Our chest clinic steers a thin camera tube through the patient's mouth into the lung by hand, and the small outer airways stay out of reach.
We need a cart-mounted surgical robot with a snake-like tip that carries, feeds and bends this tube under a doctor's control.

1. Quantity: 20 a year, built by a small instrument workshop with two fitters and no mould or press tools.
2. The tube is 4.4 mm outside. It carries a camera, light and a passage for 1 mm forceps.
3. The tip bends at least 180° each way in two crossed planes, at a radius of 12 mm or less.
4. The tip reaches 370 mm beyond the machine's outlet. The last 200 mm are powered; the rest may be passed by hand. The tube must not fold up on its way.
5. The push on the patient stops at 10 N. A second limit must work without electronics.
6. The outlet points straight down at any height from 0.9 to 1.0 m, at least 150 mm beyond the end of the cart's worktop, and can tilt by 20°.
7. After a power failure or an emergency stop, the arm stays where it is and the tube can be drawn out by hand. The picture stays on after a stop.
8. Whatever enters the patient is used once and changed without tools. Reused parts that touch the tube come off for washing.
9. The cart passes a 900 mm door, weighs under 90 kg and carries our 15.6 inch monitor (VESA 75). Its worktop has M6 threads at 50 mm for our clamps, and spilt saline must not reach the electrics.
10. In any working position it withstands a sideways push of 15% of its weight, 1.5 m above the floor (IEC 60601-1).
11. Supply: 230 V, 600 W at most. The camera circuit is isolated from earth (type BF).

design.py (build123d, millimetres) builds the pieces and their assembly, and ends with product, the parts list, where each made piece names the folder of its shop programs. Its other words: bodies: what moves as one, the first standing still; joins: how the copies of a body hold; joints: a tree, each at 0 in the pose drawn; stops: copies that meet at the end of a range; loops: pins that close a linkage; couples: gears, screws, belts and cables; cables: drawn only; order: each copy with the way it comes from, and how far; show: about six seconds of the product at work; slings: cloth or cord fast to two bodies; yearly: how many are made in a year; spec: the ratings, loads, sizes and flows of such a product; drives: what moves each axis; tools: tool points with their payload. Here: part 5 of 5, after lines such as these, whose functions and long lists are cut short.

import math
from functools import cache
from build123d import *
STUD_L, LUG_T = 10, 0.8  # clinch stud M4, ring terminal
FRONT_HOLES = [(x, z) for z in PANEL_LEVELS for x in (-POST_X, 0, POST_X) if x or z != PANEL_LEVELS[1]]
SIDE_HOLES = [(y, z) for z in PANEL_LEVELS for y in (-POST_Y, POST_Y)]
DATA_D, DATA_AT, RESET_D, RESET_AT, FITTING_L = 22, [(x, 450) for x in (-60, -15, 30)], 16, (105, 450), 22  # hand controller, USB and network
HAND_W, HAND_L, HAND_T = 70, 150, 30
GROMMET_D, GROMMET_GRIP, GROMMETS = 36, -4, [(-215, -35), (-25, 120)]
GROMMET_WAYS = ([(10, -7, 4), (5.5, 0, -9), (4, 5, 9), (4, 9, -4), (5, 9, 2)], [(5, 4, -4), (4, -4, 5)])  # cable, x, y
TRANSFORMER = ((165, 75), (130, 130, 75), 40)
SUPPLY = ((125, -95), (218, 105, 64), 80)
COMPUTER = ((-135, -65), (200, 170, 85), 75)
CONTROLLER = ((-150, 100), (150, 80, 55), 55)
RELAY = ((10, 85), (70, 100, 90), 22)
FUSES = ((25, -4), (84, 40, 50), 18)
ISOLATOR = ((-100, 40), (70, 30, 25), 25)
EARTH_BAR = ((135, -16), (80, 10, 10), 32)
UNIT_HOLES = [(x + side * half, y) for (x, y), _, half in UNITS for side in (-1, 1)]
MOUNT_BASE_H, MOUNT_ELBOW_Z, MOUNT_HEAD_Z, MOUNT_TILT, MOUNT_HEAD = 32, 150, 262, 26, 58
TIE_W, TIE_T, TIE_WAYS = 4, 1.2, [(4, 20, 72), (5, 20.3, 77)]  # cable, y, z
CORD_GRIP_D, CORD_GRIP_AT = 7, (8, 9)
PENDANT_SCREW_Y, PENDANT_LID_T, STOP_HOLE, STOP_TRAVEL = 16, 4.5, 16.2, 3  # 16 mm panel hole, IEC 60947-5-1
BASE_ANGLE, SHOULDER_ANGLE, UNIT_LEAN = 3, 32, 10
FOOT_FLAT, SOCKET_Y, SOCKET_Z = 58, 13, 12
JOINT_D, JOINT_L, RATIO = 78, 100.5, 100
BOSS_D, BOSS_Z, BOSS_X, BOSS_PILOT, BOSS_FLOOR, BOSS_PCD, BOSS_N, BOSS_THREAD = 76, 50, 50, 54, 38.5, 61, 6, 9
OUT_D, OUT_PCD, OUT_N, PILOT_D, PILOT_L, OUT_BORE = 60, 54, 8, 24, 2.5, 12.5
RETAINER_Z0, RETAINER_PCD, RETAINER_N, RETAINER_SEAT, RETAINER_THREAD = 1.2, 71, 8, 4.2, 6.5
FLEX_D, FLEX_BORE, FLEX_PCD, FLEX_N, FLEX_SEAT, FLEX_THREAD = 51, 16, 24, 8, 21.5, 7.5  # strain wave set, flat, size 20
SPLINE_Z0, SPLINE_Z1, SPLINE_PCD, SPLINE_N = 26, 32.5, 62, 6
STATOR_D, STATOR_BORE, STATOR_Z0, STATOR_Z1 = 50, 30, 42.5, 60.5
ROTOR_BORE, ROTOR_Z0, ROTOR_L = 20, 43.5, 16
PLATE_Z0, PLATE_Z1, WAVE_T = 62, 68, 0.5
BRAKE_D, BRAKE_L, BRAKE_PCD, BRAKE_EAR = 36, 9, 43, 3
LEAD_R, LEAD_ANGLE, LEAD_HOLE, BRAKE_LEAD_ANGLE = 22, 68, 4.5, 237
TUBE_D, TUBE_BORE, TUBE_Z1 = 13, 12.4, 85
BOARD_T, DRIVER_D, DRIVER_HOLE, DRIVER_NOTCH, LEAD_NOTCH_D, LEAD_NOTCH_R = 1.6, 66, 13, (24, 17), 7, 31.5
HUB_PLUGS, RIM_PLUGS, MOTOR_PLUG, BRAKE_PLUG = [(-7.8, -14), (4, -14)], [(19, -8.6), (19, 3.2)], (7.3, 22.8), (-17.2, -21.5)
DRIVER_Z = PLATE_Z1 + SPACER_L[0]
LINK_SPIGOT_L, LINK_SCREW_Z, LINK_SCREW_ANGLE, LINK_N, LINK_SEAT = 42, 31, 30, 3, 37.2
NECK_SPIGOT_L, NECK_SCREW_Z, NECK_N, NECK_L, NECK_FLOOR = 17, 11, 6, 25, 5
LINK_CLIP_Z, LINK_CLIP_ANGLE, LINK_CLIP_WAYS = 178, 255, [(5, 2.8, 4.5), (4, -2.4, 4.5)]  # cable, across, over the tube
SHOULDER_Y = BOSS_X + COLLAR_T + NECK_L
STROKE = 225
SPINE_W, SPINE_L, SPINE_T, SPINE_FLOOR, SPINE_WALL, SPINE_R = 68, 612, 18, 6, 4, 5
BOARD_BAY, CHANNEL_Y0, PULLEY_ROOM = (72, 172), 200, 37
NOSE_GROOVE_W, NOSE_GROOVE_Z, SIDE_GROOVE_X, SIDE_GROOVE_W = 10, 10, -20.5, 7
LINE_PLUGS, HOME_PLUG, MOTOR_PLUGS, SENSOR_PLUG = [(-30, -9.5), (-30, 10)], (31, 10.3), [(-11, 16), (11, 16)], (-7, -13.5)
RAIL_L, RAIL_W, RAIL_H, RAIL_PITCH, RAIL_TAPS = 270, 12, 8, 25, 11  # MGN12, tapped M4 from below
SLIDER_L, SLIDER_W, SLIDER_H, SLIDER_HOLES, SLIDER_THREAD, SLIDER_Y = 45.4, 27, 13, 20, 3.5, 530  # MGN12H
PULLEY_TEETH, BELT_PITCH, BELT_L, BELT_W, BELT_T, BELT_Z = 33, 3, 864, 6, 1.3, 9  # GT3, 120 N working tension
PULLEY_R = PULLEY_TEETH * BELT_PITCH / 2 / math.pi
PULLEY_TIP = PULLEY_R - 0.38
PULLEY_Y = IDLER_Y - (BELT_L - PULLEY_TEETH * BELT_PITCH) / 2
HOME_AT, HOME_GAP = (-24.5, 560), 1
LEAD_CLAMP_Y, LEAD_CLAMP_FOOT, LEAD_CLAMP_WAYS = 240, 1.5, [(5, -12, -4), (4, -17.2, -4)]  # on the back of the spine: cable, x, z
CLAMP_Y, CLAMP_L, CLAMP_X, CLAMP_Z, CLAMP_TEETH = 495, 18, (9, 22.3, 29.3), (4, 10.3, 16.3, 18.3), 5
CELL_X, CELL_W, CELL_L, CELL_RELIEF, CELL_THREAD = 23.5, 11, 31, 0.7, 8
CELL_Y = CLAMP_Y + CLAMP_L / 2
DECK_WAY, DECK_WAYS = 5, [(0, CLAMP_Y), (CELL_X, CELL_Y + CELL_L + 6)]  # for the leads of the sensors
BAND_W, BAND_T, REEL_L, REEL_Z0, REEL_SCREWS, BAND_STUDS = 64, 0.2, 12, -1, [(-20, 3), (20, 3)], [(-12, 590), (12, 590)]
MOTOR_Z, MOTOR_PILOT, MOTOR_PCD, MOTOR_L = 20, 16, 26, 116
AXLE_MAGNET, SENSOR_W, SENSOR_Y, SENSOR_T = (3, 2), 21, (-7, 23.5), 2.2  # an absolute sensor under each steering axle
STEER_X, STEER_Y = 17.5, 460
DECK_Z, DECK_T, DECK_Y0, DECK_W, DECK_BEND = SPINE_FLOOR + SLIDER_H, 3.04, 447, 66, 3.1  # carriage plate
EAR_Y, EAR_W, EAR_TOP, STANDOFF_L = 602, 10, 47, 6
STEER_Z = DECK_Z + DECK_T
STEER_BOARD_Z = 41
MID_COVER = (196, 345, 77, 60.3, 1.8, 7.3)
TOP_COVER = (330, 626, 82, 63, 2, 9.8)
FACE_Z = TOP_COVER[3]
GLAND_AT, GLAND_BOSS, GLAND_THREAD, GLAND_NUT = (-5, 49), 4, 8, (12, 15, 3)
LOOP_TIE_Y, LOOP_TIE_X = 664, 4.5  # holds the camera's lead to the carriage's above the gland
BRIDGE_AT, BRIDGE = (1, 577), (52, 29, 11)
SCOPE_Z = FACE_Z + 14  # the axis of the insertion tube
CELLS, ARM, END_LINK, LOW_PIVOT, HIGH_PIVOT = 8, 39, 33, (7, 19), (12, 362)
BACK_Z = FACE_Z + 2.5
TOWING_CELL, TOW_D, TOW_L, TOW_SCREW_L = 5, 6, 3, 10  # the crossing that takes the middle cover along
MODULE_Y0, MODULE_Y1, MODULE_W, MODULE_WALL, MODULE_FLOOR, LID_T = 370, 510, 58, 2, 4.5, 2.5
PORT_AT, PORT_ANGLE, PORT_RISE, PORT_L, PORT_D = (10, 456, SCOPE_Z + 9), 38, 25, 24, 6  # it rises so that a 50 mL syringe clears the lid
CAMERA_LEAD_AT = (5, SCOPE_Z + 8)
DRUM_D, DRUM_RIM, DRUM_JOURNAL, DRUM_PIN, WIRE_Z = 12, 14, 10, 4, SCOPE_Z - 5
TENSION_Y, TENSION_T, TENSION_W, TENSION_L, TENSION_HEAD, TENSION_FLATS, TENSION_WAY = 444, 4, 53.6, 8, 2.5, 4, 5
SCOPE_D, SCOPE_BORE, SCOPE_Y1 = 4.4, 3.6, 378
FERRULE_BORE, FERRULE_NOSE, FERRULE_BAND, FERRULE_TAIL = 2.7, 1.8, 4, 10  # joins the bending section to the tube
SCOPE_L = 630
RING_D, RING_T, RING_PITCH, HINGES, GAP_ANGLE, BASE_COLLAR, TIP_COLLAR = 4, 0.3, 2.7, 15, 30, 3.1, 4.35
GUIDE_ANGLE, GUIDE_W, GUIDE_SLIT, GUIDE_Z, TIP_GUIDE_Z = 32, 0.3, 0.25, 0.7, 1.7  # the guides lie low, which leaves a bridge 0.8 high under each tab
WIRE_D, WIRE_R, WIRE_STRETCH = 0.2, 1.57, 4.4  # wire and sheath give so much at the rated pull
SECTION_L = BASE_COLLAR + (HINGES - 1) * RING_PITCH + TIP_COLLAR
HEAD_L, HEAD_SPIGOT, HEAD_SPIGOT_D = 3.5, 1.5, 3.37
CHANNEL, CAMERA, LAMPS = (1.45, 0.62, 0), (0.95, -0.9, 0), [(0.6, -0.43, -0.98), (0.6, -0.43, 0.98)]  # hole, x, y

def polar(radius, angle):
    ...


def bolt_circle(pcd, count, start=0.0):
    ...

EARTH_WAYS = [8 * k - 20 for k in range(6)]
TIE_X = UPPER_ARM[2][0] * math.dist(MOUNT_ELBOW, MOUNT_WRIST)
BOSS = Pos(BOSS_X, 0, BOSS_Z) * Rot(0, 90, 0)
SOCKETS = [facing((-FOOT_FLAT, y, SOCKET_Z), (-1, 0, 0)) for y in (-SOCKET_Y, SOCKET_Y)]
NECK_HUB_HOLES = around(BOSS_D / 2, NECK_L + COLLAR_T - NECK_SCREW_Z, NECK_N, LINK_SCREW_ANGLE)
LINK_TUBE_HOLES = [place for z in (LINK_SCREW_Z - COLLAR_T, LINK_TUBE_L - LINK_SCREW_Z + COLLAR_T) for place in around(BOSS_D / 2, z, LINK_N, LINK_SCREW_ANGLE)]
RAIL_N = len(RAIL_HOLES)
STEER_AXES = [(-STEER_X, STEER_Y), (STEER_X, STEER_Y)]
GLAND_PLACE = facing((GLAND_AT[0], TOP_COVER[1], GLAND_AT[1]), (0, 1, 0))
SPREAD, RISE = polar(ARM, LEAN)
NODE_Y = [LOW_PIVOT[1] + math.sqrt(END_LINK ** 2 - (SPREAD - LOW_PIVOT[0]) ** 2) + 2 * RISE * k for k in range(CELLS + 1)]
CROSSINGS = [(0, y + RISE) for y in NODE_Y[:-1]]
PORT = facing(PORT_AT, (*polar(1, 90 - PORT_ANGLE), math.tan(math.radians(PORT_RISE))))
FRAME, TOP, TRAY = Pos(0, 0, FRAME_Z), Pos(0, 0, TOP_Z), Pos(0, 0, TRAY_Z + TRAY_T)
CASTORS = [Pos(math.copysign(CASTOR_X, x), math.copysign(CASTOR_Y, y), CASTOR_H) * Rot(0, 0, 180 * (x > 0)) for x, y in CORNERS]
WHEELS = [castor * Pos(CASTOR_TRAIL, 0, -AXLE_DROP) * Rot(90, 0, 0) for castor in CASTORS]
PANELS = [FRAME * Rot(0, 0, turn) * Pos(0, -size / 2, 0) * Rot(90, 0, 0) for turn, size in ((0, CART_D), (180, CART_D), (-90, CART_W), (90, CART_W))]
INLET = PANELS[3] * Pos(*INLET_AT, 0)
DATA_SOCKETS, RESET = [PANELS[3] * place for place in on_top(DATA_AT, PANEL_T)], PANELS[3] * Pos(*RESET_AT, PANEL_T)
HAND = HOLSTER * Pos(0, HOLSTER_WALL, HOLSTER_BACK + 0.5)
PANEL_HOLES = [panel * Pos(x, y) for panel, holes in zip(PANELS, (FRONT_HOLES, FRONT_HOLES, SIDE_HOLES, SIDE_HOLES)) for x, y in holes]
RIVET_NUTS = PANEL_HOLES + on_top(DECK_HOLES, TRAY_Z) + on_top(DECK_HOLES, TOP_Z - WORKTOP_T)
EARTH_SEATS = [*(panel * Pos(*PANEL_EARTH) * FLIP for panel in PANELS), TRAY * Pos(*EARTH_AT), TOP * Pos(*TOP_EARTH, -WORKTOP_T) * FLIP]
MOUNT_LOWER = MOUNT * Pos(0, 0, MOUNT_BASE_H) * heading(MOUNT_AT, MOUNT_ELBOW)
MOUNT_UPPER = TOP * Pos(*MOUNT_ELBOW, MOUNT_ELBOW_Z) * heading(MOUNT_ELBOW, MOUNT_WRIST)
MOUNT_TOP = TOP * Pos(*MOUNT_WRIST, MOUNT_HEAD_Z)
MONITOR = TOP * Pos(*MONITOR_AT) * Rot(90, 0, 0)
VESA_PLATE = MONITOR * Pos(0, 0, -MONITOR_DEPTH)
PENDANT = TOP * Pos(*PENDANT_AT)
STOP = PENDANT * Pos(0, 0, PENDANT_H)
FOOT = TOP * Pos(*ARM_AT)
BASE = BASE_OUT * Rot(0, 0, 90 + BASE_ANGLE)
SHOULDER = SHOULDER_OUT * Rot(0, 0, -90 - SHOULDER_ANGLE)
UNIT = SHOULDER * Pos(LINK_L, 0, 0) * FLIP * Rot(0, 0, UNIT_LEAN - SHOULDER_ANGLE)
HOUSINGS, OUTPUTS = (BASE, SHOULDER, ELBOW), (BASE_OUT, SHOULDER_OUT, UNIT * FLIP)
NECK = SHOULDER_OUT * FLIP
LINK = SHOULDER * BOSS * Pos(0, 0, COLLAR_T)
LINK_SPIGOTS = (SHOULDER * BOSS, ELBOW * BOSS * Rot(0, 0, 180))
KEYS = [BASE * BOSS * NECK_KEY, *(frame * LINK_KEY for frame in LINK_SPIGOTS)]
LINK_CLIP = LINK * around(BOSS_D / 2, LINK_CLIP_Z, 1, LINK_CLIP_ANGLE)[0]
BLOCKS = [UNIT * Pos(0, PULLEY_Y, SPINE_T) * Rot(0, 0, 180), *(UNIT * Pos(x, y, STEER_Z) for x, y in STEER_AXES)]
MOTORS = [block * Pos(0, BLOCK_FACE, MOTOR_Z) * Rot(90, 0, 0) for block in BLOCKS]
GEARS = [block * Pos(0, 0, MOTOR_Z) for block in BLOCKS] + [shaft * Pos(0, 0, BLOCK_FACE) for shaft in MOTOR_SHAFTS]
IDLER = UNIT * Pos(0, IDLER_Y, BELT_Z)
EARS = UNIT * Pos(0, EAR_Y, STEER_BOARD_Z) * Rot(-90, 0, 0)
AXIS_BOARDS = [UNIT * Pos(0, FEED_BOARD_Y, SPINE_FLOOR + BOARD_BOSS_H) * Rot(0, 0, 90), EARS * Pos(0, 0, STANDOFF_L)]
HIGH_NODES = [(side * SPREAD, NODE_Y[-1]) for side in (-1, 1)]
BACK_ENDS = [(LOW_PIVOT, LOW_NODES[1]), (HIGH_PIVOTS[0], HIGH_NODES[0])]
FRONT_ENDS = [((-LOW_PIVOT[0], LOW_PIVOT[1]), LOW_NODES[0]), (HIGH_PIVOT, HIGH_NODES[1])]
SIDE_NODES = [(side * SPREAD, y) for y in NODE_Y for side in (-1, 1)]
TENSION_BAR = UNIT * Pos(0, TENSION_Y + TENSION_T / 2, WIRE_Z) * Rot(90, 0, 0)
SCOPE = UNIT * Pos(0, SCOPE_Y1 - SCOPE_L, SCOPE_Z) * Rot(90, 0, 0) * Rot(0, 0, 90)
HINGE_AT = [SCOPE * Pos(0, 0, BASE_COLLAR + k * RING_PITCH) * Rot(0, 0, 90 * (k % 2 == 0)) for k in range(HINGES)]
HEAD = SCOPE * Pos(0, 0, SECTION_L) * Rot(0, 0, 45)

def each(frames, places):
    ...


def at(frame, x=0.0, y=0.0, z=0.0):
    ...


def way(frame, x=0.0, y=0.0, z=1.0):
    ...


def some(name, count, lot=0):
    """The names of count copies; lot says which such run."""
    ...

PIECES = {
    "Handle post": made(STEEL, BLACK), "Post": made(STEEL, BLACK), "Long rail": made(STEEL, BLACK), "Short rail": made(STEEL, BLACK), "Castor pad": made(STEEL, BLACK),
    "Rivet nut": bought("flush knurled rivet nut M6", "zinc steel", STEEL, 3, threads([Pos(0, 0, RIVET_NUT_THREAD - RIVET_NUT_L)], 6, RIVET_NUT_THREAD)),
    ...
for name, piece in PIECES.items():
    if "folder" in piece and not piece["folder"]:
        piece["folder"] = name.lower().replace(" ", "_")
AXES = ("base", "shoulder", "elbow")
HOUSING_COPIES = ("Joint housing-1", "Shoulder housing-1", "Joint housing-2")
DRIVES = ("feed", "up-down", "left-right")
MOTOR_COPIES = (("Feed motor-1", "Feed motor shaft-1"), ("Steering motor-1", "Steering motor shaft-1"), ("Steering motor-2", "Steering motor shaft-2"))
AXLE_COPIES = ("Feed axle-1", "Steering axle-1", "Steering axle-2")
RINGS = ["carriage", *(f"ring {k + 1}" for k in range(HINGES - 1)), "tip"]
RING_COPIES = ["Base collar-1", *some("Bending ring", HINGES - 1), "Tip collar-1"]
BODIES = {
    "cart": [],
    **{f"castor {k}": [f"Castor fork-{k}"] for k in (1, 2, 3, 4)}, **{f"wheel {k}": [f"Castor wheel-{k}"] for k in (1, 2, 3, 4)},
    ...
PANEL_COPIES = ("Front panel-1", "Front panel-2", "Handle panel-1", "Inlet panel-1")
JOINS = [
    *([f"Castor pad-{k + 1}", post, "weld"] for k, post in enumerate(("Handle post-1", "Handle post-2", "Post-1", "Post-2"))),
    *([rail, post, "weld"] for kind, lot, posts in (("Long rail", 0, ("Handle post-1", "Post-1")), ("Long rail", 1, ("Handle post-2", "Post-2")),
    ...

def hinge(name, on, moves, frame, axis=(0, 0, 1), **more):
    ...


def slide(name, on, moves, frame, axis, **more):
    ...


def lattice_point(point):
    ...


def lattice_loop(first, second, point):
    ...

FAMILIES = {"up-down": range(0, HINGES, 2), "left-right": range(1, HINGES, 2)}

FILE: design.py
# The drum's turn at full bend, 240 up and down and 210 left and right, takes in the hinges' way and the wire's stretch
DRUM_TURN = {drive: (len(family) * GAP_ANGLE * WIRE_R + math.degrees(WIRE_STRETCH)) / (DRUM_D / 2) for drive, family in FAMILIES.items()}
BEND_RATIO = {drive: GAP_ANGLE / turn for drive, turn in DRUM_TURN.items()}
PULLEY_TURN = 180 / math.pi / PULLEY_R

JOINTS = [
    # The arm's ranges are those of each joint alone; the controller keeps arm and tube clear of cart and monitor
    hinge("base", "cart", "pedestal", BASE, range=[-170, 170]),
    hinge("shoulder", "pedestal", "link", SHOULDER, (0, 0, -1), range=[-SHOULDER_ANGLE, 180 - SHOULDER_ANGLE]),
    hinge("elbow", "link", "drive unit", UNIT, range=[-150 - 90 - UNIT_LEAN + SHOULDER_ANGLE, 150 - 90 - UNIT_LEAN + SHOULDER_ANGLE]),
    *(hinge(f"{axis} rotor", on, f"{axis} rotor", frame * Pos(0, 0, ROTOR_Z0)) for axis, on, frame in zip(AXES, ("pedestal", "link", "link"), HOUSINGS)),
    slide("feed", "drive unit", "carriage", UNIT * Pos(0, SLIDER_Y, SPINE_FLOOR + RAIL_H), (0, -1, 0), range=[0, STROKE]),
    hinge("feed axle", "drive unit", "feed axle", GEARS[0]), hinge("feed motor", "drive unit", "feed motor", MOTORS[0]), hinge("idler", "drive unit", "idler", IDLER),
    *(hinge(DRIVES[k], "carriage", f"{DRIVES[k]} motor", MOTORS[k], range=[-DRUM_TURN[DRIVES[k]], DRUM_TURN[DRIVES[k]]]) for k in (1, 2)),
    *(hinge(f"{DRIVES[k]} drum", "carriage", f"{DRIVES[k]} axle", GEARS[k]) for k in (1, 2)),
    *(hinge(f"bend {k + 1}", RINGS[k], RINGS[k + 1], HINGE_AT[k], (1, 0, 0), range=[-GAP_ANGLE, GAP_ANGLE]) for k in range(HINGES)),
    hinge("low back link", "drive unit", "low back link", lattice_point(BACK_ENDS[0][0])), hinge("low front link", "drive unit", "low front link", lattice_point(FRONT_ENDS[0][0])),
    *(joint for k in range(CELLS) for joint in (
        hinge(f"side pivot {k + 1}", f"front link {k}" if k else "low front link", f"back link {k + 1}", lattice_point((-SPREAD, NODE_Y[k]))),
        hinge(f"crossing {k + 1}", f"back link {k + 1}", f"front link {k + 1}", lattice_point(CROSSINGS[k])))),
    hinge("high back link", f"front link {CELLS}", "high back link", lattice_point(HIGH_NODES[0])),
    hinge("high front link", f"back link {CELLS}", "high front link", lattice_point(HIGH_NODES[1])),
    slide("middle cover", "drive unit", "middle cover", UNIT * Pos(0, MID_COVER[0], 0), (0, -1, 0), range=[0, 155]),
    hinge("monitor swing", "cart", "monitor lower arm", MOUNT_LOWER, range=[-90, 90], holds_by=["Monitor arm base-1", "Monitor lower arm-1"]),
    hinge("monitor elbow", "monitor lower arm", "monitor upper arm", MOUNT_UPPER, range=[-180, 180], holds_by=["Monitor lower arm-1", "Monitor upper arm-1"]),
    hinge("monitor swivel", "monitor upper arm", "monitor swivel", MOUNT_TOP, range=[-25, 90], holds_by=["Monitor upper arm-1", "Monitor swivel-1"]),
    hinge("monitor tilt", "monitor swivel", "monitor", VESA_PLATE * Pos(0, 0, -MOUNT_TILT), (1, 0, 0), range=[-45, 35], holds_by=["Monitor swivel-1", "Monitor plate-1"]),
    slide("stop button", "cart", "stop button", STOP, (0, 0, -1), range=[0, STOP_TRAVEL], holds_by=["Emergency stop switch-1", "Emergency stop button-1"]),
    *(hinge(f"castor {k + 1}", "cart", f"castor {k + 1}", CASTORS[k], holds_by=[f"Castor stem-{k + 1}", f"Castor fork-{k + 1}"]) for k in range(4)),
    *(hinge(f"wheel {k + 1}", f"castor {k + 1}", f"wheel {k + 1}", WHEELS[k], holds_by=[f"Castor fork-{k + 1}", f"Castor wheel-{k + 1}"]) for k in range(4)),
]

LOOPS = [
    *(lattice_loop(f"back link {k}" if k else "low back link", f"front link {k + 1}", (SPREAD, NODE_Y[k])) for k in range(CELLS)),
    lattice_loop("carriage", "high back link", BACK_ENDS[1][0]), lattice_loop("carriage", "high front link", FRONT_ENDS[1][0]),
    {"between": ["middle cover", f"front link {TOWING_CELL + 1}"], "type": "slot", "at": at(UNIT, *CROSSINGS[TOWING_CELL], BACK_Z - 1), "axis": way(UNIT), "along": way(UNIT, 1, 0, 0)},
]

COUPLES = [
    *({"follows": f"{axis} rotor", "drive": axis, "ratio": ratio, "between": [f"Wave generator-{k + 1}", f"Flexspline-{k + 1}"], "unit": True}
      for k, (axis, ratio) in enumerate(zip(AXES, (RATIO, -RATIO, RATIO)))),
    {"follows": "feed axle", "drive": "feed", "ratio": -PULLEY_TURN, "cable": True},
    {"follows": "idler", "drive": "feed axle", "between": ["Idler pulley-1", "Feed pulley-1"], "belt": "Feed belt-1"},
    {"follows": "feed motor", "drive": "feed axle", "ratio": -1, "between": ["Mitre gear-4", "Mitre gear-1"]},
    *({"follows": f"{DRIVES[k]} drum", "drive": DRIVES[k], "ratio": -1, "between": [f"Mitre gear-{k + 1}", f"Mitre gear-{k + 4}"]} for k in (1, 2)),
    *({"follows": f"bend {n + 1}", "drive": f"{DRIVES[k]} drum", "ratio": BEND_RATIO[DRIVES[k]], "cable": True} for k in (1, 2) for n in FAMILIES[DRIVES[k]]),
]


# ---------------------------------------------------------------- cables
def cable(d, finish, *legs, radius=None):
    """A cable along corners that are rounded to its bend radius. A leg is a body, a frame, and corners in that frame."""
    bodies = [body for body, _, *corners in legs for _ in corners]
    points = [Vector(at(frame, *corner)) for _, frame, *corners in legs for corner in corners]
    runs = [end - start for start, end in zip(points, points[1:])]
    wanted = [0, *((radius or 5 * d) * math.tan(math.radians(a.get_angle(b) / 2)) for a, b in zip(runs, runs[1:])), 0]
    shares = [min(1, run.length / (a + b + 1e-9)) for run, a, b in zip(runs, wanted, wanted[1:])]
    through = []
    for k, (body, point) in enumerate(zip(bodies, points)):
        before, after = max(k - 1, 0), min(k, len(runs) - 1)
        back = wanted[k] * min(shares[before], shares[after])
        for ahead, step in ((runs[before].normalized(), -back), (runs[after].normalized(), back)):
            station = point + ahead * step
            if not through or math.dist(station, through[-1][1]) > d / 4:
                through.append([body, list(station), list(ahead)])
    return {"d": d, "finish": finish, "through": through}


def terminal(unit, x):
    (x0, y0), (_, depth, height), _ = unit
    return x0 + x, y0 + (0 if unit is TRANSFORMER else depth / 4), height + 8


def jumper(d, finish, start, end, height):
    return cable(d, finish, ("cart", TRAY, start, (*start[:2], height), (*end[:2], height), end))


def riser(start, grommet, hole, finish, *legs):
    """From a terminal on the tray up through its hole in one of the grommets, and on along its legs."""
    d, x, y = GROMMET_WAYS[grommet][hole]
    place = (GROMMETS[grommet][0] + x, GROMMETS[grommet][1] + y)
    return cable(d, finish, ("cart", TRAY, start, (*start[:2], 260), (*place, 520)), ("cart", TOP, (*place, -20), (*place, GROMMET_GRIP)), *legs, radius=SLACK)


def bond(k, height, *legs):
    """From a terminal of the earth bar."""
    (x, y), (_, _, top), _ = EARTH_BAR
    return cable(2.6, EARTH, ("cart", TRAY, (x + EARTH_WAYS[k], y, top + 3), (x + EARTH_WAYS[k], y, height)), *legs)


def to_lug(seat, reach=60):
    return "cart", seat, (5, 0, reach), (5, 0, LUG_T)


def through_tie(k):
    return "monitor upper arm", MOUNT_UPPER, *((TIE_X + x, *TIE_WAYS[k][1:]) for x in (-30, -4, 4, 30))


def through_clip(k):
    return "link", LINK_CLIP, *((x, *LINK_CLIP_WAYS[k][1:]) for x in (30, 6, -6, -12))


def through_clamp(k):
    _, x, z = LEAD_CLAMP_WAYS[k]
    return "drive unit", UNIT, *((x, LEAD_CLAMP_Y + y, z) for y in (-40, -6, 6, 40))


JACKET, YELLOW, EARTH, SLACK = "black rubber", "yellow rubber", "green plastic", 120
CART_CABLES = [
    *(cable(2.6, finish, ("cart", INLET, (x, 10, -40), (x, 10, -70)), ("cart", TRAY, (*end[:2], 180), end))
      for finish, x, end in (("brown plastic", -7, terminal(TRANSFORMER, 20)), ("blue plastic", 7, terminal(TRANSFORMER, 29)))),
    cable(2.6, EARTH, ("cart", INLET, (0, -12, -40), (0, -12, -70)), to_lug(EARTH_SEATS[4], 150)),
    *(bond(k, 180 + 4 * k, to_lug(EARTH_SEATS[k])) for k in range(4)), bond(4, 300, to_lug(EARTH_SEATS[5], 120)),
    bond(5, 110, ("cart", TRAY, (*terminal(SUPPLY, 60)[:2], 110), terminal(SUPPLY, 60))),
    jumper(6, JACKET, terminal(TRANSFORMER, -10), terminal(SUPPLY, 40), 130), jumper(6, JACKET, terminal(TRANSFORMER, -26), terminal(COMPUTER, 85), 165),
    jumper(7, JACKET, terminal(SUPPLY, -85), terminal(RELAY, 22), 140), jumper(7, JACKET, terminal(SUPPLY, -97), terminal(FUSES, 30), 115),
    jumper(4, JACKET, terminal(FUSES, -30), terminal(CONTROLLER, 60), 120), jumper(4, JACKET, terminal(COMPUTER, 60), terminal(ISOLATOR, 22), 125),
    jumper(7, JACKET, terminal(RELAY, 0), terminal(FUSES, -6), 135), jumper(4, YELLOW, terminal(CONTROLLER, 45), terminal(FUSES, -18), 110),
    jumper(5, YELLOW, terminal(COMPUTER, 20), terminal(CONTROLLER, 20), 130),
    *(cable(4, JACKET, ("cart", place, (0, 0, -FITTING_L), (0, 0, -80)), ("cart", TRAY, (*end[:2], 250), end))
      for place, end in zip((*DATA_SOCKETS, RESET), (*(terminal(COMPUTER, x) for x in (32, 42, 72)), terminal(RELAY, 11)))),
    cable(4, JACKET, ("cart", HAND, (0, HAND_L, HAND_T / 2), (0, HAND_L + 85, HAND_T / 2)), ("cart", DATA_SOCKETS[0], (0, 38, 60), (0, 0, 40), (0, 0, -7.5))),
    riser(terminal(FUSES, 6), 0, 0, JACKET,
          ("cart", TOP, (-222, -31, 30), (-180, 20, 45), (-146, 58, 41), (-95, 82, 29), (-46, 92, 25), (0, 112, 36), (45, 142, 43), (88, 149, SOCKET_Z)),
          ("cart", FOOT * SOCKETS[1], (0, 0, 38))),
    riser(terminal(CONTROLLER, -55), 0, 1, YELLOW,
          ("cart", TOP, (-215, -44, 22), (-160, -22, 3), (-110, -16, 3), (-66, -14, 3), (-30, 36, 3), (27, 83, 3), (80, 123, SOCKET_Z)), ("cart", FOOT * SOCKETS[0], (0, 0, 38))),
    riser(terminal(RELAY, -22), 0, 2, JACKET, ("cart", TOP, (-210, -26, 22)),
          ("cart", PENDANT, (-84, 26, 9), (-52, 26, 9), *((x, *CORD_GRIP_AT) for x in (-35, -22, -13, -4.5)), (0, 3.5, 19))),
    riser(terminal(COMPUTER, -80), 0, 3, JACKET, ("cart", TOP, (-206, -39, 14), (-190, -52, 40)),
          ("monitor lower arm", TOP, (-168, -28, 96), (-130, -8, 106), (-108, -8, 140)), ("monitor upper arm", TOP, (-122, -4, 176)), through_tie(0),
          ("monitor upper arm", TOP, (50, -34, 204)), ("monitor", MONITOR, (-12, -92, -52), (-12, -152, -44), (18, -152, -28), (8, -106, -28))),
    riser(terminal(COMPUTER, -66), 0, 4, JACKET, ("cart", TOP, (-206, -33, 16), (-184, -34, 44)),
          ("monitor lower arm", TOP, (-166, -18, 104), (-134, 0, 116), (-116, 0, 146)), ("monitor upper arm", TOP, (-124, 4, 186)), through_tie(1),
          ("monitor upper arm", TOP, (90, -30, 220)), ("monitor", MONITOR, (172, -70, -52), (162, -132, -44), (96, -139, -42), (16, -134, -28), (16, -106, -28))),
]

# The two leads of the carriage hang free behind the arm, but for the clip on the link, up to the clamp on the spine. Their loops pass beside the spine, which slides up past them as the carriage feeds.
# A bow behind the shoulder gives the slack for base and shoulder, and one behind the drive unit that for the elbow
CARRIAGE_CABLES = [
    riser(terminal(FUSES, 18), 1, 0, JACKET, ("cart", TOP, (-21, 116, 17), (32, 150, 6), (58, 230, 46), (76, 306, 102), (110, 376, 104)),
          ("link", SHOULDER, (-36, -36, 178), (70, -6, 160), (150, -32, 104)), through_clip(0),
          ("link", UNIT, (-80, 30, -58), (-30, 70, -198)), ("drive unit", UNIT, (22, 160, -198)), through_clamp(0),
          ("carriage", UNIT, (-14, 590, -9), (-37.5, 664, -9), (-37.5, 722, 12), (GLAND_AT[0], 716, GLAND_AT[1])),
          ("carriage", UNIT * GLAND_PLACE, (0, 0, LOOP_TIE_Y - TOP_COVER[1] + 4), (0, 0, -GLAND_THREAD))),
    riser(terminal(ISOLATOR, -22), 1, 1, JACKET, ("cart", TOP, (-29, 125, 16), (34, 160, 8), (72, 304, 56), (106, 368, 80), (142, 402, 84)),
          ("link", SHOULDER, (-4, -10, 186), (80, 6, 166), (150, -26, 112)), through_clip(1),
          ("link", UNIT, (-74, 22, -64), (-16, 58, -204)), ("drive unit", UNIT, (18, 168, -204)), through_clamp(1),
          ("carriage", UNIT, (-20, 590, -9), (-37, 644, -6), (-38, 694, 14), *((GLAND_AT[0] - LOOP_TIE_X, LOOP_TIE_Y + y, GLAND_AT[1]) for y in (34, 3, -3, -14)), (-42, 634, 70), (-42, 583, FACE_Z + 5.5),
           (BRIDGE_AT[0] - BRIDGE[0] / 2, 583, FACE_Z + 5.5))),
]

PLUG_Z, BORE_SHIFT, WAY_LEVEL = DRIVER_Z + BOARD_T + 2, 2.5, PLATE_Z1 + 3
LINES = ((3, YELLOW, -2), (4, "red rubber", 1.7))  # bus and power: cable, colour, side


def hub_leg(k, body, n):
    """From the far end of a joint's cable tube to the inner socket of its board."""
    side = LINES[n][2]
    return body, HOUSINGS[k], (side, BORE_SHIFT, TUBE_Z1 - 25), (side, BORE_SHIFT, PLUG_Z + 3), (*HUB_PLUGS[n], PLUG_Z)


def rim_leg(k, body, n):
    """From the outer socket through the notch of the board and the hole in the boss."""
    side = LINES[n][2]
    return body, HOUSINGS[k], (*RIM_PLUGS[n], PLUG_Z), (31, side, PLUG_Z + 1), (31, side, WAY_LEVEL), (BOSS_X, side, WAY_LEVEL)


def backward(leg):
    return *leg[:2], *leg[:1:-1]


def past_notch(frame, body, angle, offset, plug, ahead):
    """Up through a notch in the rim of the driver board, and into a socket."""
    x, y = polar(LEAD_NOTCH_R - 1, angle)
    return body, frame, (x + offset[0], y + offset[1], DRIVER_Z - 4), (x + offset[0], y + offset[1], PLUG_Z + 2.5), (plug[0] + ahead[0], plug[1] + ahead[1], PLUG_Z), (*plug, PLUG_Z - 1)


ARM_CABLES = [run for n, (d, finish, side) in enumerate(LINES) for run in (
    cable(d, finish, ("cart", FOOT, (10 - FOOT_FLAT, math.copysign(SOCKET_Y, side), SOCKET_Z), (-32, math.copysign(SOCKET_Y, side), SOCKET_Z), (-BORE_SHIFT, side, SOCKET_Z)),
          hub_leg(0, "pedestal", n), radius=12),
    cable(d, finish, rim_leg(0, "pedestal", n), ("pedestal", BASE, (SHOULDER_Y - 12, side, BOSS_Z), (SHOULDER_Y + 10, side, BOSS_Z)), hub_leg(1, "link", n), radius=12),
    cable(d, finish, rim_leg(1, "link", n), backward(rim_leg(2, "link", n)), radius=12),
    cable(d, finish, backward(hub_leg(2, "link", n)), ("drive unit", UNIT, (-side, -2, 14.5), (-side, BOARD_BAY[0] + 2, 13)),
          ("drive unit", AXIS_BOARDS[0], (LINE_PLUGS[n][0] - 5, LINE_PLUGS[n][1], 3.6), (*LINE_PLUGS[n], 3.6)), radius=12))]
JOINT_LEADS = [lead for frame, body in zip(HOUSINGS, ("pedestal", "link", "link")) for lead in (
    *(cable(1.3, JACKET, (body, frame * Pos(*offset), (*polar(LEAD_R, LEAD_ANGLE), STATOR_Z1), (*polar(LEAD_R, LEAD_ANGLE), PLATE_Z1 + 8)),
            past_notch(frame, body, LEAD_ANGLE, offset, (MOTOR_PLUG[0], MOTOR_PLUG[1] + 4 * phase - 5), (2.5, 0))) for phase, offset in enumerate(bolt_circle(1.6, 3, 240))),
    cable(1.4, "blue plastic", (body, frame, (*polar(BRAKE_D / 2, 215), 75), (*polar(25, 215), 75)), past_notch(frame, body, BRAKE_LEAD_ANGLE, (0, 0), BRAKE_PLUG, (0, -2))))]

RIBBON, SOCKET_H = "grey plastic", BOARD_T + 1
HOME_LEAD = [(SIDE_GROOVE_X, 168, 12), (SIDE_GROOVE_X, CHANNEL_Y0 + 6, 12), (-27.5, 240, 7), (-27.5, 520, 7), (HOME_AT[0], 535, 9), (HOME_AT[0], HOME_AT[1] - 15, 9)]
SENSOR_LEADS = [
    *([(side * (STEER_X - SENSOR_W / 2), STEER_Y + 12, DECK_Z - 1.1), (side * 0.8, STEER_Y + 22, DECK_Z - 1.1), *((side * 0.8, DECK_WAYS[0][1], z) for z in (DECK_Z - 1.1, STEER_Z + 3))] for side in (-1, 1)),
    [(CELL_X, CELL_Y + CELL_L, 14), *((*DECK_WAYS[1], z) for z in (14, STEER_Z + 3)), (4, 565, STEER_Z + 2)],
]
UNIT_CABLES = [
    *(cable(1, RIBBON, ("drive unit", UNIT, (-x, y, SPINE_T + MOTOR_Z), (-25, y, SPINE_T + MOTOR_Z)),
            ("drive unit", AXIS_BOARDS[0], (plug[0], 25, SOCKET_H), (*plug, SOCKET_H))) for (x, y), plug in zip(((14, 78), (12, 94)), MOTOR_PLUGS)),
    *(cable(1.2, finish, ("drive unit", AXIS_BOARDS[0], *((HOME_PLUG[0] + x, HOME_PLUG[1] - side, SOCKET_H) for x in (0, 4))),
            ("drive unit", UNIT, *((x + side, y, z) for x, y, z in HOME_LEAD))) for finish, side in (("brown plastic", -1.5), ("black plastic", 0), ("blue plastic", 1.5))),
    *(cable(1, RIBBON, ("carriage", UNIT, (x, 597, STEER_Z + MOTOR_Z - 13), (x, 597, 20.5)), ("carriage", AXIS_BOARDS[1], (plug[0], 20.5, SOCKET_H), (*plug, SOCKET_H)))
      for (x, _), plug in zip(STEER_AXES, MOTOR_PLUGS)),
    # Inside the gland the carriage's lead parts into bus and power, each with a loop that lets the cover be held off while it is plugged in
    *(cable(2, finish, ("carriage", UNIT * GLAND_PLACE, (0, 0, -GLAND_THREAD), (0, 0, -GLAND_THREAD - 3)),
            ("carriage", AXIS_BOARDS[1], (19, -11, 8 + 2 * n), (19, 10, 8 + 2 * n), (-14, 11, 8 + 2 * n), (-22, y, 7), (x - 4, y, 6), (x - 4, y, SOCKET_H), (x, y, SOCKET_H)))
      for n, ((_, finish, _), (x, y)) in enumerate(zip(LINES, LINE_PLUGS))),
    *(cable(1.4, RIBBON, ("carriage", UNIT, *start, (1.5 * n, 585, STEER_Z + 2), *((SENSOR_PLUG[0] + 1.5 * n, EAR_Y + 1, z) for z in (STEER_Z + 4, FACE_Z - 3.5))),
            ("carriage", AXIS_BOARDS[1], *((SENSOR_PLUG[0] + 1.5 * n, y, SOCKET_H) for y in (STEER_BOARD_Z + 3.5 - FACE_Z, SENSOR_PLUG[1]))))
      for n, start in enumerate(SENSOR_LEADS, -1)),
    *(cable(BAND_T, "white rubber", ("drive unit", UNIT, (x, SPINE_L + REEL_L / 2, SPINE_T + 1.5 * BAND_T)), ("carriage", UNIT, (x, BAND_STUDS[0][1] + 4, DECK_Z - 2 * BAND_T)))
      for x in (-BAND_W / 2, 0, BAND_W / 2)),
    cable(BELT_T, JACKET, ("feed axle", UNIT, (PULLEY_TIP + BELT_T / 2, PULLEY_Y, BELT_Z + BELT_W / 2)), ("carriage", UNIT, (PULLEY_TIP + BELT_T / 2, CLAMP_Y, BELT_Z + BELT_W / 2))),
    # The module's lead plugs into the video bridge
    cable(5, JACKET, ("carriage", UNIT, (-6, BRIDGE_AT[1] - BRIDGE[1] / 2, FACE_Z + 5.5), (-6, 550, FACE_Z + 5.5), (CAMERA_LEAD_AT[0], 524, CAMERA_LEAD_AT[1]),
                      (CAMERA_LEAD_AT[0], MODULE_Y1 - 8, CAMERA_LEAD_AT[1]))),
]

SHEATH_R, SCOPE_Y0 = FERRULE_BORE / 2 - 0.3, SCOPE_Y1 - SCOPE_L


def through_rings(x, z):
    """A point on each ring of the bending section, x and z off its axis."""
    return [(body, UNIT, (x, SCOPE_Y0 - BASE_COLLAR - k * RING_PITCH - GUIDE_Z, SCOPE_Z + z)) for k, body in enumerate(RINGS[1:])]


def sheath_leg(x0, x, z):
    """From a tension screw through the neck of the module and down the insertion tube into the ferrule, where the sheath is soldered."""
    return "carriage", UNIT, (x0, TENSION_Y - 6.5, WIRE_Z), (x0, 428, WIRE_Z), *((x * SHEATH_R, y, SCOPE_Z + z * SHEATH_R) for y in (398, SCOPE_Y1, SCOPE_Y0, SCOPE_Y0 - FERRULE_NOSE))


def steering_wire(k, side):
    """A 1 x 7 stainless rope from its drum to the guide of the tip collar, where it is soldered, and its sheath."""
    x0 = STEER_AXES[k][0]
    x, z = ((0, side), (side, 0))[k]
    turns = [(x0 + side * across * DRUM_D / 2, STEER_Y + along * DRUM_D / 2, WIRE_Z + 0.3 * side) for across, along in ((0, -1), (-1, -1), (-1, 1), (1, 1))]
    wound = (f"{DRIVES[k + 1]} axle", UNIT, *turns[:2]), ("carriage", UNIT, *turns[2:])
    sheath = sheath_leg(x0 + side * DRUM_D / 2, x, z)
    anchor = ("tip", UNIT, (x * WIRE_R, SCOPE_Y0 - SECTION_L + TIP_COLLAR - TIP_GUIDE_Z - 0.6, SCOPE_Z + z * WIRE_R))
    return [cable(WIRE_D, "stainless steel", *wound, sheath, *through_rings(x * WIRE_R, z * WIRE_R), anchor, radius=DRUM_D / 2), cable(0.6, "stainless steel", sheath, radius=DRUM_D / 2)]


def in_scope(x, y):
    """Where a place on the distal head lies across the insertion tube."""
    place = (UNIT.inverse() * HEAD * Pos(x, y)).position
    return place.X, place.Z - SCOPE_Z


def down_the_scope(hole, end):
    """In the tube and the ferrule the working channel lies in the middle, and the leads lie round it between the sheaths."""
    x, z = in_scope(*hole[1:])
    share = 0 if hole is CHANNEL else SHEATH_R / math.hypot(x, z)
    return ("carriage", UNIT, *((share * x, y, SCOPE_Z + share * z) for y in (392, SCOPE_Y1, SCOPE_Y0))), *through_rings(x, z), ("tip", HEAD, (*hole[1:], end))


LAMP_WIRES = [(0.2, side * (0.65 + pole), (d, x + pole, y), 1.5) for side, (d, x, y) in zip((-1, 1), LAMPS) for pole in (-0.12, 0.12)]
SCOPE_CABLES = [
    *(run for k in (0, 1) for side in (-1, 1) for run in steering_wire(k, side)),
    # The working channel: PTFE, 1.2 inside
    cable(1.4, "white plastic", ("carriage", UNIT * PORT, (0, 0, PORT_L - 7), (0, 0, -6)), ("carriage", UNIT, (0, 420, SCOPE_Z + 4)), *down_the_scope(CHANNEL, HEAD_L)),
    # A coaxial lead for the camera, and two wires for each lamp
    *(cable(d, JACKET, ("carriage", UNIT, (CAMERA_LEAD_AT[0] + x, MODULE_Y1 - 8, CAMERA_LEAD_AT[1]), (x, 490, CAMERA_LEAD_AT[1]), (x, 456, WIRE_Z + 0.5), (x, 432, WIRE_Z + 0.5)),
            *down_the_scope(hole, HEAD_L - length), radius=6) for d, x, hole, length in [(0.6, 0, CAMERA, 3), *LAMP_WIRES]),
]

# Rails
#   230 V, 2.6 A: fused and switched inlet, isolating transformer, then the 24 V supply and the image computer; earth goes to the stud on the tray,
#     and from the bar on the tray to each panel, the top plate and the supply; the frame is bonded through its rivet nuts, and the arm carries 24 V only
#   24 V, 21 A: by 7 mm leads to the contactor of the safety relay and to the fuse block, whose 1 A fuse feeds the motion controller (0.4 A)
#   24 V drive rail: contactor, fuse block; from its 12 A fuse by the 10 mm cable, power plug and red line (1.5 mm2, two 6.5 A contacts a pole) through the three driver boards
#     to the feed's axis board: 10.1 A with all drives at their rating. The joints' peak of 7.5 A flows in the motor only, at standstill, and takes 2 A from the rail.
#     From the 3 A fuse by the 5 mm lead to the carriage's axis board. Each axis board has a 2 A fuse of its own, and each arm brake a 0.5 A one
#   12 V, 1 A: computer to monitor, beside the video lead. 5 V, 0.1 A: computer, panel socket, hand controller
#   5 V floating, 0.2 A (type BF): computer, camera isolator, USB lead, video bridge, then camera and lamps through the scope; nothing of it touches earth or the drives
#   Bus: motion controller, yellow cable, bus plug, yellow line from board to board; through the fuse block a pair in the 5 mm lead reaches the carriage
# Drivers and inputs
#   Base, shoulder, elbow: the driver board in the joint has the three-phase bridge (2.8 A rated, 7.5 A peak), the brake switch (0.2 A), the rotor's magnetic sensor and the output's optical one
#   Feed: axis board 1; bridge A (current measured, its limit set by the controller, 1.1 A at most) and its counter for motor and encoder, bridge B for the brake (a ribbon each),
#     and the home switch on its own socket. The load cell reads the thrust, less the carriage's weight, and the feed stops at 8 N on the tip; behind that the clutch slips at 9.5 N of belt force
#   Up-down, left-right: axis board 2; bridges A and B (current measured, 1.1 A at most: 23 N on a wire that bears 54) and their counters, a ribbon each;
#     its sensor socket takes the load cell and the two absolute angle sensors, which give the straight position after any stop
#   Stop button: both contacts go through the pendant's lead to the safety relay, which drops the drive rail until the reset button is pressed; the brakes close and the monitor stays on
CABLES = CART_CABLES + CARRIAGE_CABLES + ARM_CABLES + JOINT_LEADS + UNIT_CABLES + SCOPE_CABLES

# ---------------------------------------------------------------- order of assembly
WORLD = Pos(0, 0, 0)
UP, DOWN = (0, 0, 1), (0, 0, -1)


def put(copies, frame=WORLD, side=UP, travel=60, **more):
    return {"put": [copies] if isinstance(copies, str) else list(copies), "from": way(frame, *side), "travel": travel, **more}


def first(*copies):
    return {"put": list(copies)}


def group(name, *steps):
    return {"group": name, "steps": list(steps)}


def radial(names, places, travel=20):
    return [put(name, place, UP, travel) for name, place in zip(names, places)]


def panel_copies(name, k):
    """The screws or rivet nuts of one panel."""
    counts = [len(FRONT_HOLES)] * 2 + [len(SIDE_HOLES)] * 2
    return some(name, len(PANEL_HOLES))[sum(counts[:k]):sum(counts[:k + 1])]


def earth_steps(k):
    return [put(f"Earth {name}-{k + 1}", EARTH_SEATS[k], side, 15) for name, side in (("stud", DOWN), ("lug", UP), ("nut", UP))]


def panel_steps(k, *fittings):
    return [group(f"panel {k + 1}", first(PANEL_COPIES[k]), *earth_steps(k), *fittings),
            put(f"@panel {k + 1}", PANELS[k]), put(panel_copies("Panel screw", k), PANELS[k], travel=20)]

def joint_steps(k):
    frame, axis = HOUSINGS[k], AXES[k]
    one = lambda name: f"{name}-{k + 1}"
    bearing = lambda n: [f"Rotor bearing inner ring-{2 * k + n}", f"Rotor bearing outer ring-{2 * k + n}"]
    return [
        group(f"{axis} retainer", first(one("Bearing retainer")), put(one("Lip seal"), frame, DOWN, 10)),
        group(f"{axis} output", first(one("Output flange")), put(one("Output dowel"), frame, DOWN, 12), put([one("Crossed roller inner ring"), one("Crossed roller outer ring")], frame, UP, 15)),
        group(f"{axis} rotor", first(one("Rotor shaft")), put(one("Motor rotor"), frame, UP, 45), put(bearing(1), frame, DOWN, 20), put(bearing(2), frame, UP, 25)),
        group(f"{axis} motor", first(one("Motor sleeve")), put(one("Motor stator"), frame, UP, 25), put(f"@{axis} rotor", frame, UP, 45), put(one("Wave generator"), frame, DOWN, 15)),
        group(f"{axis} joint", first(HOUSING_COPIES[k]), put([one("Housing bush"), one("Boss dowel")], frame, (1, 0, 0), 20), put(one("Spline dowel"), frame, UP, 75),
              put(f"@{axis} output", frame, DOWN, 15), put(f"@{axis} retainer", frame, DOWN, 15),
              put(some("Retainer screw", RETAINER_N, k), frame, DOWN, 20), put(one("Clamp hub"), frame, UP, 85), put(one("Flexspline"), frame, UP, 80),
              put(some("Flexspline screw", FLEX_N, k), frame, UP, 90), put(one("Circular spline"), frame, UP, 70),
              put(f"@{axis} motor", frame, UP, 70), put(one("Wave washer"), frame, UP, 30), put(one("Rear plate"), frame, UP, 35), put([one("Motor lead bush"), one("Rear plate dowel")], frame, UP, 45),
              put(some("Motor tie screw", SPLINE_N, k), frame, UP, 80), put([one("Brake"), one("Brake disc")], frame, UP, 30), put(some("Brake screw", 3, k), frame, UP, 35),
              put(one("Motor encoder ring"), frame, UP, 20), put(one("Cable tube bush"), frame, UP, 15), put(one("Cable tube"), frame, UP, 85),
              put(one("Output encoder ring"), frame, UP, 15), put(some("Board spacer", 3, k), frame, UP, 35),
              put(one("Driver board"), frame, UP, 15), put(some("Cap spacer", 3, k), frame, UP, 15), put(one("Joint cap"), frame, UP, 15), put(some("Cap screw", 3, k), frame, UP, 15)),
    ]


def block_steps(k):
    frame, drive = BLOCKS[k], DRIVES[k]
    bearing = lambda n: [f"Axle bearing inner ring-{2 * k + n}", f"Axle bearing outer ring-{2 * k + n}"]
    feed = [put(["Feed pulley-1", "Slip clutch hub-1"], frame, DOWN, 15), put("Pulley set screw-1", frame, (1, 0, 0), 20)]
    steering = [put(f"Axle clip-{k}", frame, (-1, 0, 0), 12), put(f"Axle magnet-{k}", frame, DOWN, 5), put(f"Coupler spring-{k}", frame, UP, 25), put(f"Coupler-{k}", frame, UP, 15),
                put(f"Coupler pin-{k}", frame, (1, 0, 0), 22)]
    return [
        group(f"{drive} drive", first(f"Gear block-{k + 1}"), put(bearing(1), frame, UP, 10), put(bearing(2), frame, DOWN, 10),
              put(f"Mitre gear-{k + 4}", frame, (0, -1, 0), 30), put(f"Motor spacer-{k + 1}", frame, (0, 1, 0), 15), put(MOTOR_COPIES[k], frame, (0, 1, 0), 25),
              put(some("Motor screw", 2, k), frame, (0, -1, 0), 45), put(f"Gear set screw-{k + 4}", GEARS[k + 3], (1, 0, 0), 20),
              {"put": [f"Axle spacer-{k + 1}"], "path": [way(frame), list(25 * Vector(way(frame, 0, -1, 0)))]}, put(f"Mitre gear-{k + 1}", frame, (0, -1, 0), 25),
              put(AXLE_COPIES[k], frame, UP, 55), put(f"Gear set screw-{k + 1}", frame, (1, 0, 0), 20), *(steering if k else feed)),
    ]


ORDER = [
    group("frame", first("Handle post-1"), put(some("Short rail", 2, 0), side=(0, 1, 0)), put("Handle post-2", side=(0, 1, 0)), put(some("Long rail", 4), side=(1, 0, 0)),
          put("Post-1", side=(1, 0, 0)), put(some("Short rail", 2, 1), side=(1, 0, 0), travel=70), put("Post-2", side=(1, 0, 0), travel=70), put(some("Castor pad", 4), side=DOWN)),
    first("@frame"),
    *(put([f"Castor stem-{k}", f"Castor fork-{k}", f"Castor wheel-{k}"], side=DOWN, travel=30) for k in (1, 2, 3, 4)),
    *(put(panel_copies("Rivet nut", k), PANELS[k], travel=20) for k in range(4)), put(some("Rivet nut", len(RIVET_NUTS))[len(PANEL_HOLES):], travel=20),
    group("electrics", first("Tray-1"), *earth_steps(4),
          put(["Isolating transformer-1", "Power supply-1", "Image computer-1", "Motion controller-1", "Safety relay-1", "Fuse block-1", "Camera isolator-1", "Earth bar-1"]),
          put(some("Unit screw", len(UNIT_HOLES)), side=DOWN, travel=15)),
    {"put": ["@electrics"], "path": [[0, 0, 10], [0, -420, 0]]}, {"put": some("Tray screw", 4), "path": [[0, 0, 150], [0, -420, 0]]},
    *panel_steps(2),
    group("handle", first("Handle-1"), put(some("Tube nut", 2), side=(1, 0, 0), travel=20)),
    put("@handle", side=(-1, 0, 0)), put(some("Handle screw", 2), side=(1, 0, 0), travel=20),
    group("top", first("Top plate-1"), put("Drip sheet-1", side=DOWN, travel=10), put(["Left grommet-1", "Rear grommet-1"], travel=15), put("Earth lug-6", side=DOWN, travel=10), put("Earth screw-1", side=DOWN, travel=10),
          put(["Monitor arm base-1", "Monitor lower arm-1", "Monitor upper arm-1", "Monitor swivel-1", "Monitor plate-1"]), put(some("Mount screw", 2), side=DOWN, travel=20)),
    put("@top"), put(some("Top screw", 4), travel=20),
    *panel_steps(3, put("Mains inlet-1", PANELS[3], DOWN, 15), put(some("Inlet screw", 2), PANELS[3], travel=12),
                 put([*some("USB socket", 2), "Network socket-1", "Reset button-1", "Holster-1"], PANELS[3], travel=30),
                 put([*some("Socket ring nut", 3), "Reset ring nut-1", *some("Holster screw", 2)], PANELS[3], DOWN, 25)),
    put("Hand controller-1", travel=75), *panel_steps(0), *panel_steps(1),

    *(step for k in range(3) for step in joint_steps(k)),
    group("pedestal", first("@base joint"), put("Arm foot-1", side=DOWN, travel=15), put(some("Base output screw", OUT_N), side=DOWN, travel=45), put(some("Foot dowel", 2), side=DOWN, travel=20),
          put(some("Foot socket", 2), side=(-1, 0, 0), travel=20), put("Neck spigot-1", BASE * BOSS, travel=15), put(some("Neck spigot screw", BOSS_N), BASE * BOSS, travel=30),
          put("Spigot dowel-1", KEYS[0], travel=15)),
    put("@pedestal"), put(some("Foot screw", 4), travel=150),
    group("shoulder", first("@shoulder joint"), put("Neck hub-1", NECK, travel=15), put(some("Shoulder output screw", OUT_N), NECK, travel=40),
          put("Shoulder spigot-1", LINK_SPIGOTS[0], travel=15), put(some("Link spigot screw", BOSS_N, 0), LINK_SPIGOTS[0], travel=55), put("Spigot dowel-2", KEYS[1], travel=15)),
    put("@shoulder", SHOULDER, travel=25), *radial(some("Neck screw", NECK_N), each([NECK], NECK_HUB_HOLES)),
    group("elbow", first("@elbow joint"), put("Elbow spigot-1", LINK_SPIGOTS[1], travel=15), put(some("Link spigot screw", BOSS_N, 1), LINK_SPIGOTS[1], travel=55),
          put("Spigot dowel-3", KEYS[2], travel=15)),
    put("Link tube-1", LINK, travel=50), put("@elbow", LINK, travel=50), *radial(some("Link screw", 2 * LINK_N), each([LINK], LINK_TUBE_HOLES)), put("Link cable clip-1", LINK_CLIP, travel=10),

    *(step for k in range(3) for step in block_steps(k)),
    group("load cell", first("Load cell-1"), put("Belt clamp-1", UNIT, (0, -1, 0), 10), put(some("Clamp tie screw", 2), UNIT, (0, -1, 0), 30)),
    group("carriage", first("Carriage plate-1"), put(some("Board standoff", 2), UNIT, (0, -1, 0), 10), put(some("Sensor lead bush", 2), UNIT, travel=8),
          put(["Feed rail-1", "Rail block-1"], UNIT, DOWN, 10), put(some("Rail block screw", 4), UNIT, travel=10),
          put(["Cover band strip-1", "Cover band reel-1"], UNIT, DOWN, 10), put(some("Band nut", 2), UNIT, travel=10), put("@load cell", UNIT, DOWN, 15), put(some("Load cell screw", 2), UNIT, travel=15),
          put("@up-down drive", UNIT, travel=45), put("@left-right drive", UNIT, travel=45), put("Module dowel-1", UNIT, travel=10),
          put(some("Angle sensor", 2), UNIT, DOWN, 15), put(some("Gear block screw", 4), UNIT, DOWN, 20), put("Axis board-2", EARS, travel=10), put(some("Cover spacer", 2), EARS, travel=10)),
    group("low cover", first("Low cover-1"), put(some("Cover insert", 4), UNIT, DOWN, 20), put("Glide pad-1", UNIT, travel=5)),
    group("middle cover", first("Middle cover-1"), put("Glide pad-2", UNIT, travel=5)),
    group("carriage cover", first("Carriage cover-1"), put("Peg insert-1", UNIT, travel=10), put("Module peg-1", UNIT, travel=10), put(some("Pivot insert", 2), UNIT, DOWN, 15),
          put("Cable gland-1", UNIT, (0, 1, 0), 15),
          put("Gland lock nut-1", UNIT, (0, -1, 0), 10)),
    group("drive unit", first("Spine-1"), put(some("End buffer", 2), UNIT, travel=20), put("Home switch-1", UNIT, travel=20), put("Home switch screw-1", UNIT, travel=25),
          put("Axis board-1", UNIT, travel=15), put(some("Board screw", 2), UNIT, travel=20), put("@feed drive", UNIT, travel=20), put(some("Spine screw", 2), UNIT, DOWN, 30),
          put(["Idler pulley-1", "Idler axle-1"], UNIT, travel=20), put("Idler screw-1", UNIT, DOWN, 20), {"put": ["Feed belt-1"], "in_place": "wound"},
          put("Nip guard-1", UNIT, travel=20), put(some("Guard screw", 2), UNIT, DOWN, 20), put("Cable clamp-1", UNIT, DOWN, 10), put("Cable clamp screw-1", UNIT, DOWN, 10),
          put("@low cover", UNIT, travel=60), put([f"Spine screw-{k}" for k in range(3, 7)], UNIT, DOWN, 30), put("@middle cover", UNIT, (0, 1, 0), 430),
          put("@carriage", UNIT, travel=30), put(some("Rail screw", RAIL_N), UNIT, DOWN, 15), put(some("Belt clamp screw", 2), UNIT, (1, 0, 0), 30), put(some("Reel screw", 2), UNIT, (0, 1, 0), 25),
          put("@carriage cover", UNIT, travel=75), put(some("Carriage cover screw", 4), UNIT, travel=20), put(some("Cover end screw", 2), UNIT, (0, 1, 0), 12)),
    put("@drive unit", UNIT, travel=20), put(some("Elbow output screw", OUT_N), UNIT, travel=30),
    group("nose", first("Nose guide-1"), put("Outlet tube-1", UNIT, (0, -1, 0), 30)),
    group("lattice", first("Back end link-1"), put([*some("Lattice back link", CELLS), "Back end link-2"], UNIT, travel=10),
          put([*some("Lattice front link", CELLS), *some("Front end link", 2)], UNIT, travel=15),
          put(some("Side pivot screw", len(SIDE_NODES)), UNIT, travel=15), put("Towing sleeve-1", UNIT, DOWN, 10),
          put([*some("Crossing screw", CELLS - 1), "Towing screw-1"], UNIT, DOWN, 15)),

    group("head", first("Distal head-1"), put(["Camera-1", *some("Lamp", 2)], HEAD, travel=5)),
    # From the tip back, each ring is hooked by one tab into the ring before it, and its open leaf is closed with the other
    group("scope", first("Tip collar-1"),
          *({"put": [copy], "path": [list(0.4 * Vector(way(frame, 0, -1, 0))), list(6 * Vector(way(frame, *DOWN)))]} for copy, frame in zip(RING_COPIES[-2::-1], [SCOPE, *HINGE_AT][-2::-1])),
          put("Ferrule-1", SCOPE, DOWN, 5),
          put("Insertion tube-1", SCOPE, DOWN, 15), put("Mesh sleeve-1", SCOPE, travel=55), put("Bending skin-1", SCOPE, travel=55), put("@head", SCOPE, travel=5),
          put("Strain relief-1", SCOPE, DOWN, 30)),
    group("tensioner", first("Tension bar-1"), put("Camera lead bush-1", TENSION_BAR, travel=8), put(some("Tension lock nut", 4), TENSION_BAR, travel=5), put(some("Tension screw", 4), TENSION_BAR, travel=12)),
    group("module lid", first("Module lid-1"), put("Luer port-1", UNIT * PORT, travel=12)),
    group("module", first("Module tray-1"), put(some("Wire drum", 2), UNIT, travel=20), put("@tensioner", UNIT, travel=15), put("@scope", UNIT, travel=10),
          put("@module lid", UNIT, travel=10), put(some("Module screw", 4), UNIT, travel=15)),
    group("guide", first("@nose"), put("@lattice", UNIT, travel=30), put(some("End pivot screw", 2), UNIT, travel=15), put("@module", UNIT, (0, 1, 0), SCOPE_L + 80)),
    put("@guide", UNIT, travel=20), put([*some("Nose screw", 2), *some("Lattice screw", 2)], UNIT, travel=20), put("Video bridge-1", UNIT, travel=10), {"put": ["Loop tie-1"], "in_place": "tied"},

    put(["Monitor-1", "Screen-1"], MONITOR, travel=20), put(some("VESA screw", 4), MONITOR, DOWN, 10), {"put": ["Cable tie-1"], "in_place": "tied"},
    group("pendant", first("Stop pendant-1"), put("Cord grip-1", side=(-1, 0, 0), travel=6), put(["Emergency stop switch-1", "Emergency stop button-1"], travel=35), put("Stop ring nut-1", side=DOWN, travel=50),
          put("Pendant lid-1", side=DOWN, travel=10), put(some("Pendant screw", 2), side=DOWN, travel=15)),
    put("@pendant", travel=20), put(["Bus plug-1", "Power plug-1"], side=(-1, 0, 0), travel=15),
]

product = {
    "name": "Serpentine surgical robot: cart-mounted robotic bronchoscope",
    "yearly": 20,
    "pieces": PIECES,
    "bodies": BODIES,
    "joins": JOINS,
    "joints": JOINTS,
    "loops": LOOPS,
    "couples": COUPLES,
    "stops": [{"joint": "feed", "at": end, "between": ["Rail block-1", buffer]} for end, buffer in zip((0, STROKE), some("End buffer", 2))],
    "slings": [["Mesh sleeve-1", "carriage", "tip"], ["Bending skin-1", "carriage", "tip"]],
    "drives": [
        *({"joint": axis, "by": [f"Motor stator-{k + 1}", f"Motor rotor-{k + 1}"], "rated": 28, "peak": 57, "speed": 60, "brake": True} for k, axis in enumerate(AXES)),
        {"joint": "feed", "by": list(MOTOR_COPIES[0]), "rated": 50, "peak": 80, "speed": 50, "brake": True},
        *({"joint": DRIVES[k], "by": list(MOTOR_COPIES[k]), "rated": 0.1, "peak": 0.13, "speed": 105, "brake": False} for k in (1, 2)),
    ],
    "tools": [{"on": "Distal head-1", "at": at(HEAD, z=HEAD_L), "payload_kg": 0.005}],  # biopsy forceps in the working channel
    "cables": CABLES,
    "order": ORDER,
    "show": [
        {"move": {"base": -14, "shoulder": 14, "elbow": -32}, "seconds": 1.2},
        {"move": {"base": 0, "shoulder": 0, "elbow": 0}, "seconds": 1.2},
        {"move": {"feed": 130}, "seconds": 1.2},
        {"move": {"feed": 215, "left-right": 60}, "seconds": 1},
        {"move": {"left-right": -35, "up-down": 42}, "seconds": 0.9},
        {"move": {"left-right": 0, "up-down": -92}, "seconds": 0.9},
        {"move": {"feed": 0, "up-down": 0}, "seconds": 1.4},
    ],
    "spec": {"grams": 71000, "volts": 230, "watts": 600, "mates": [["Monitor plate-1", "VESA 75"]]},
}
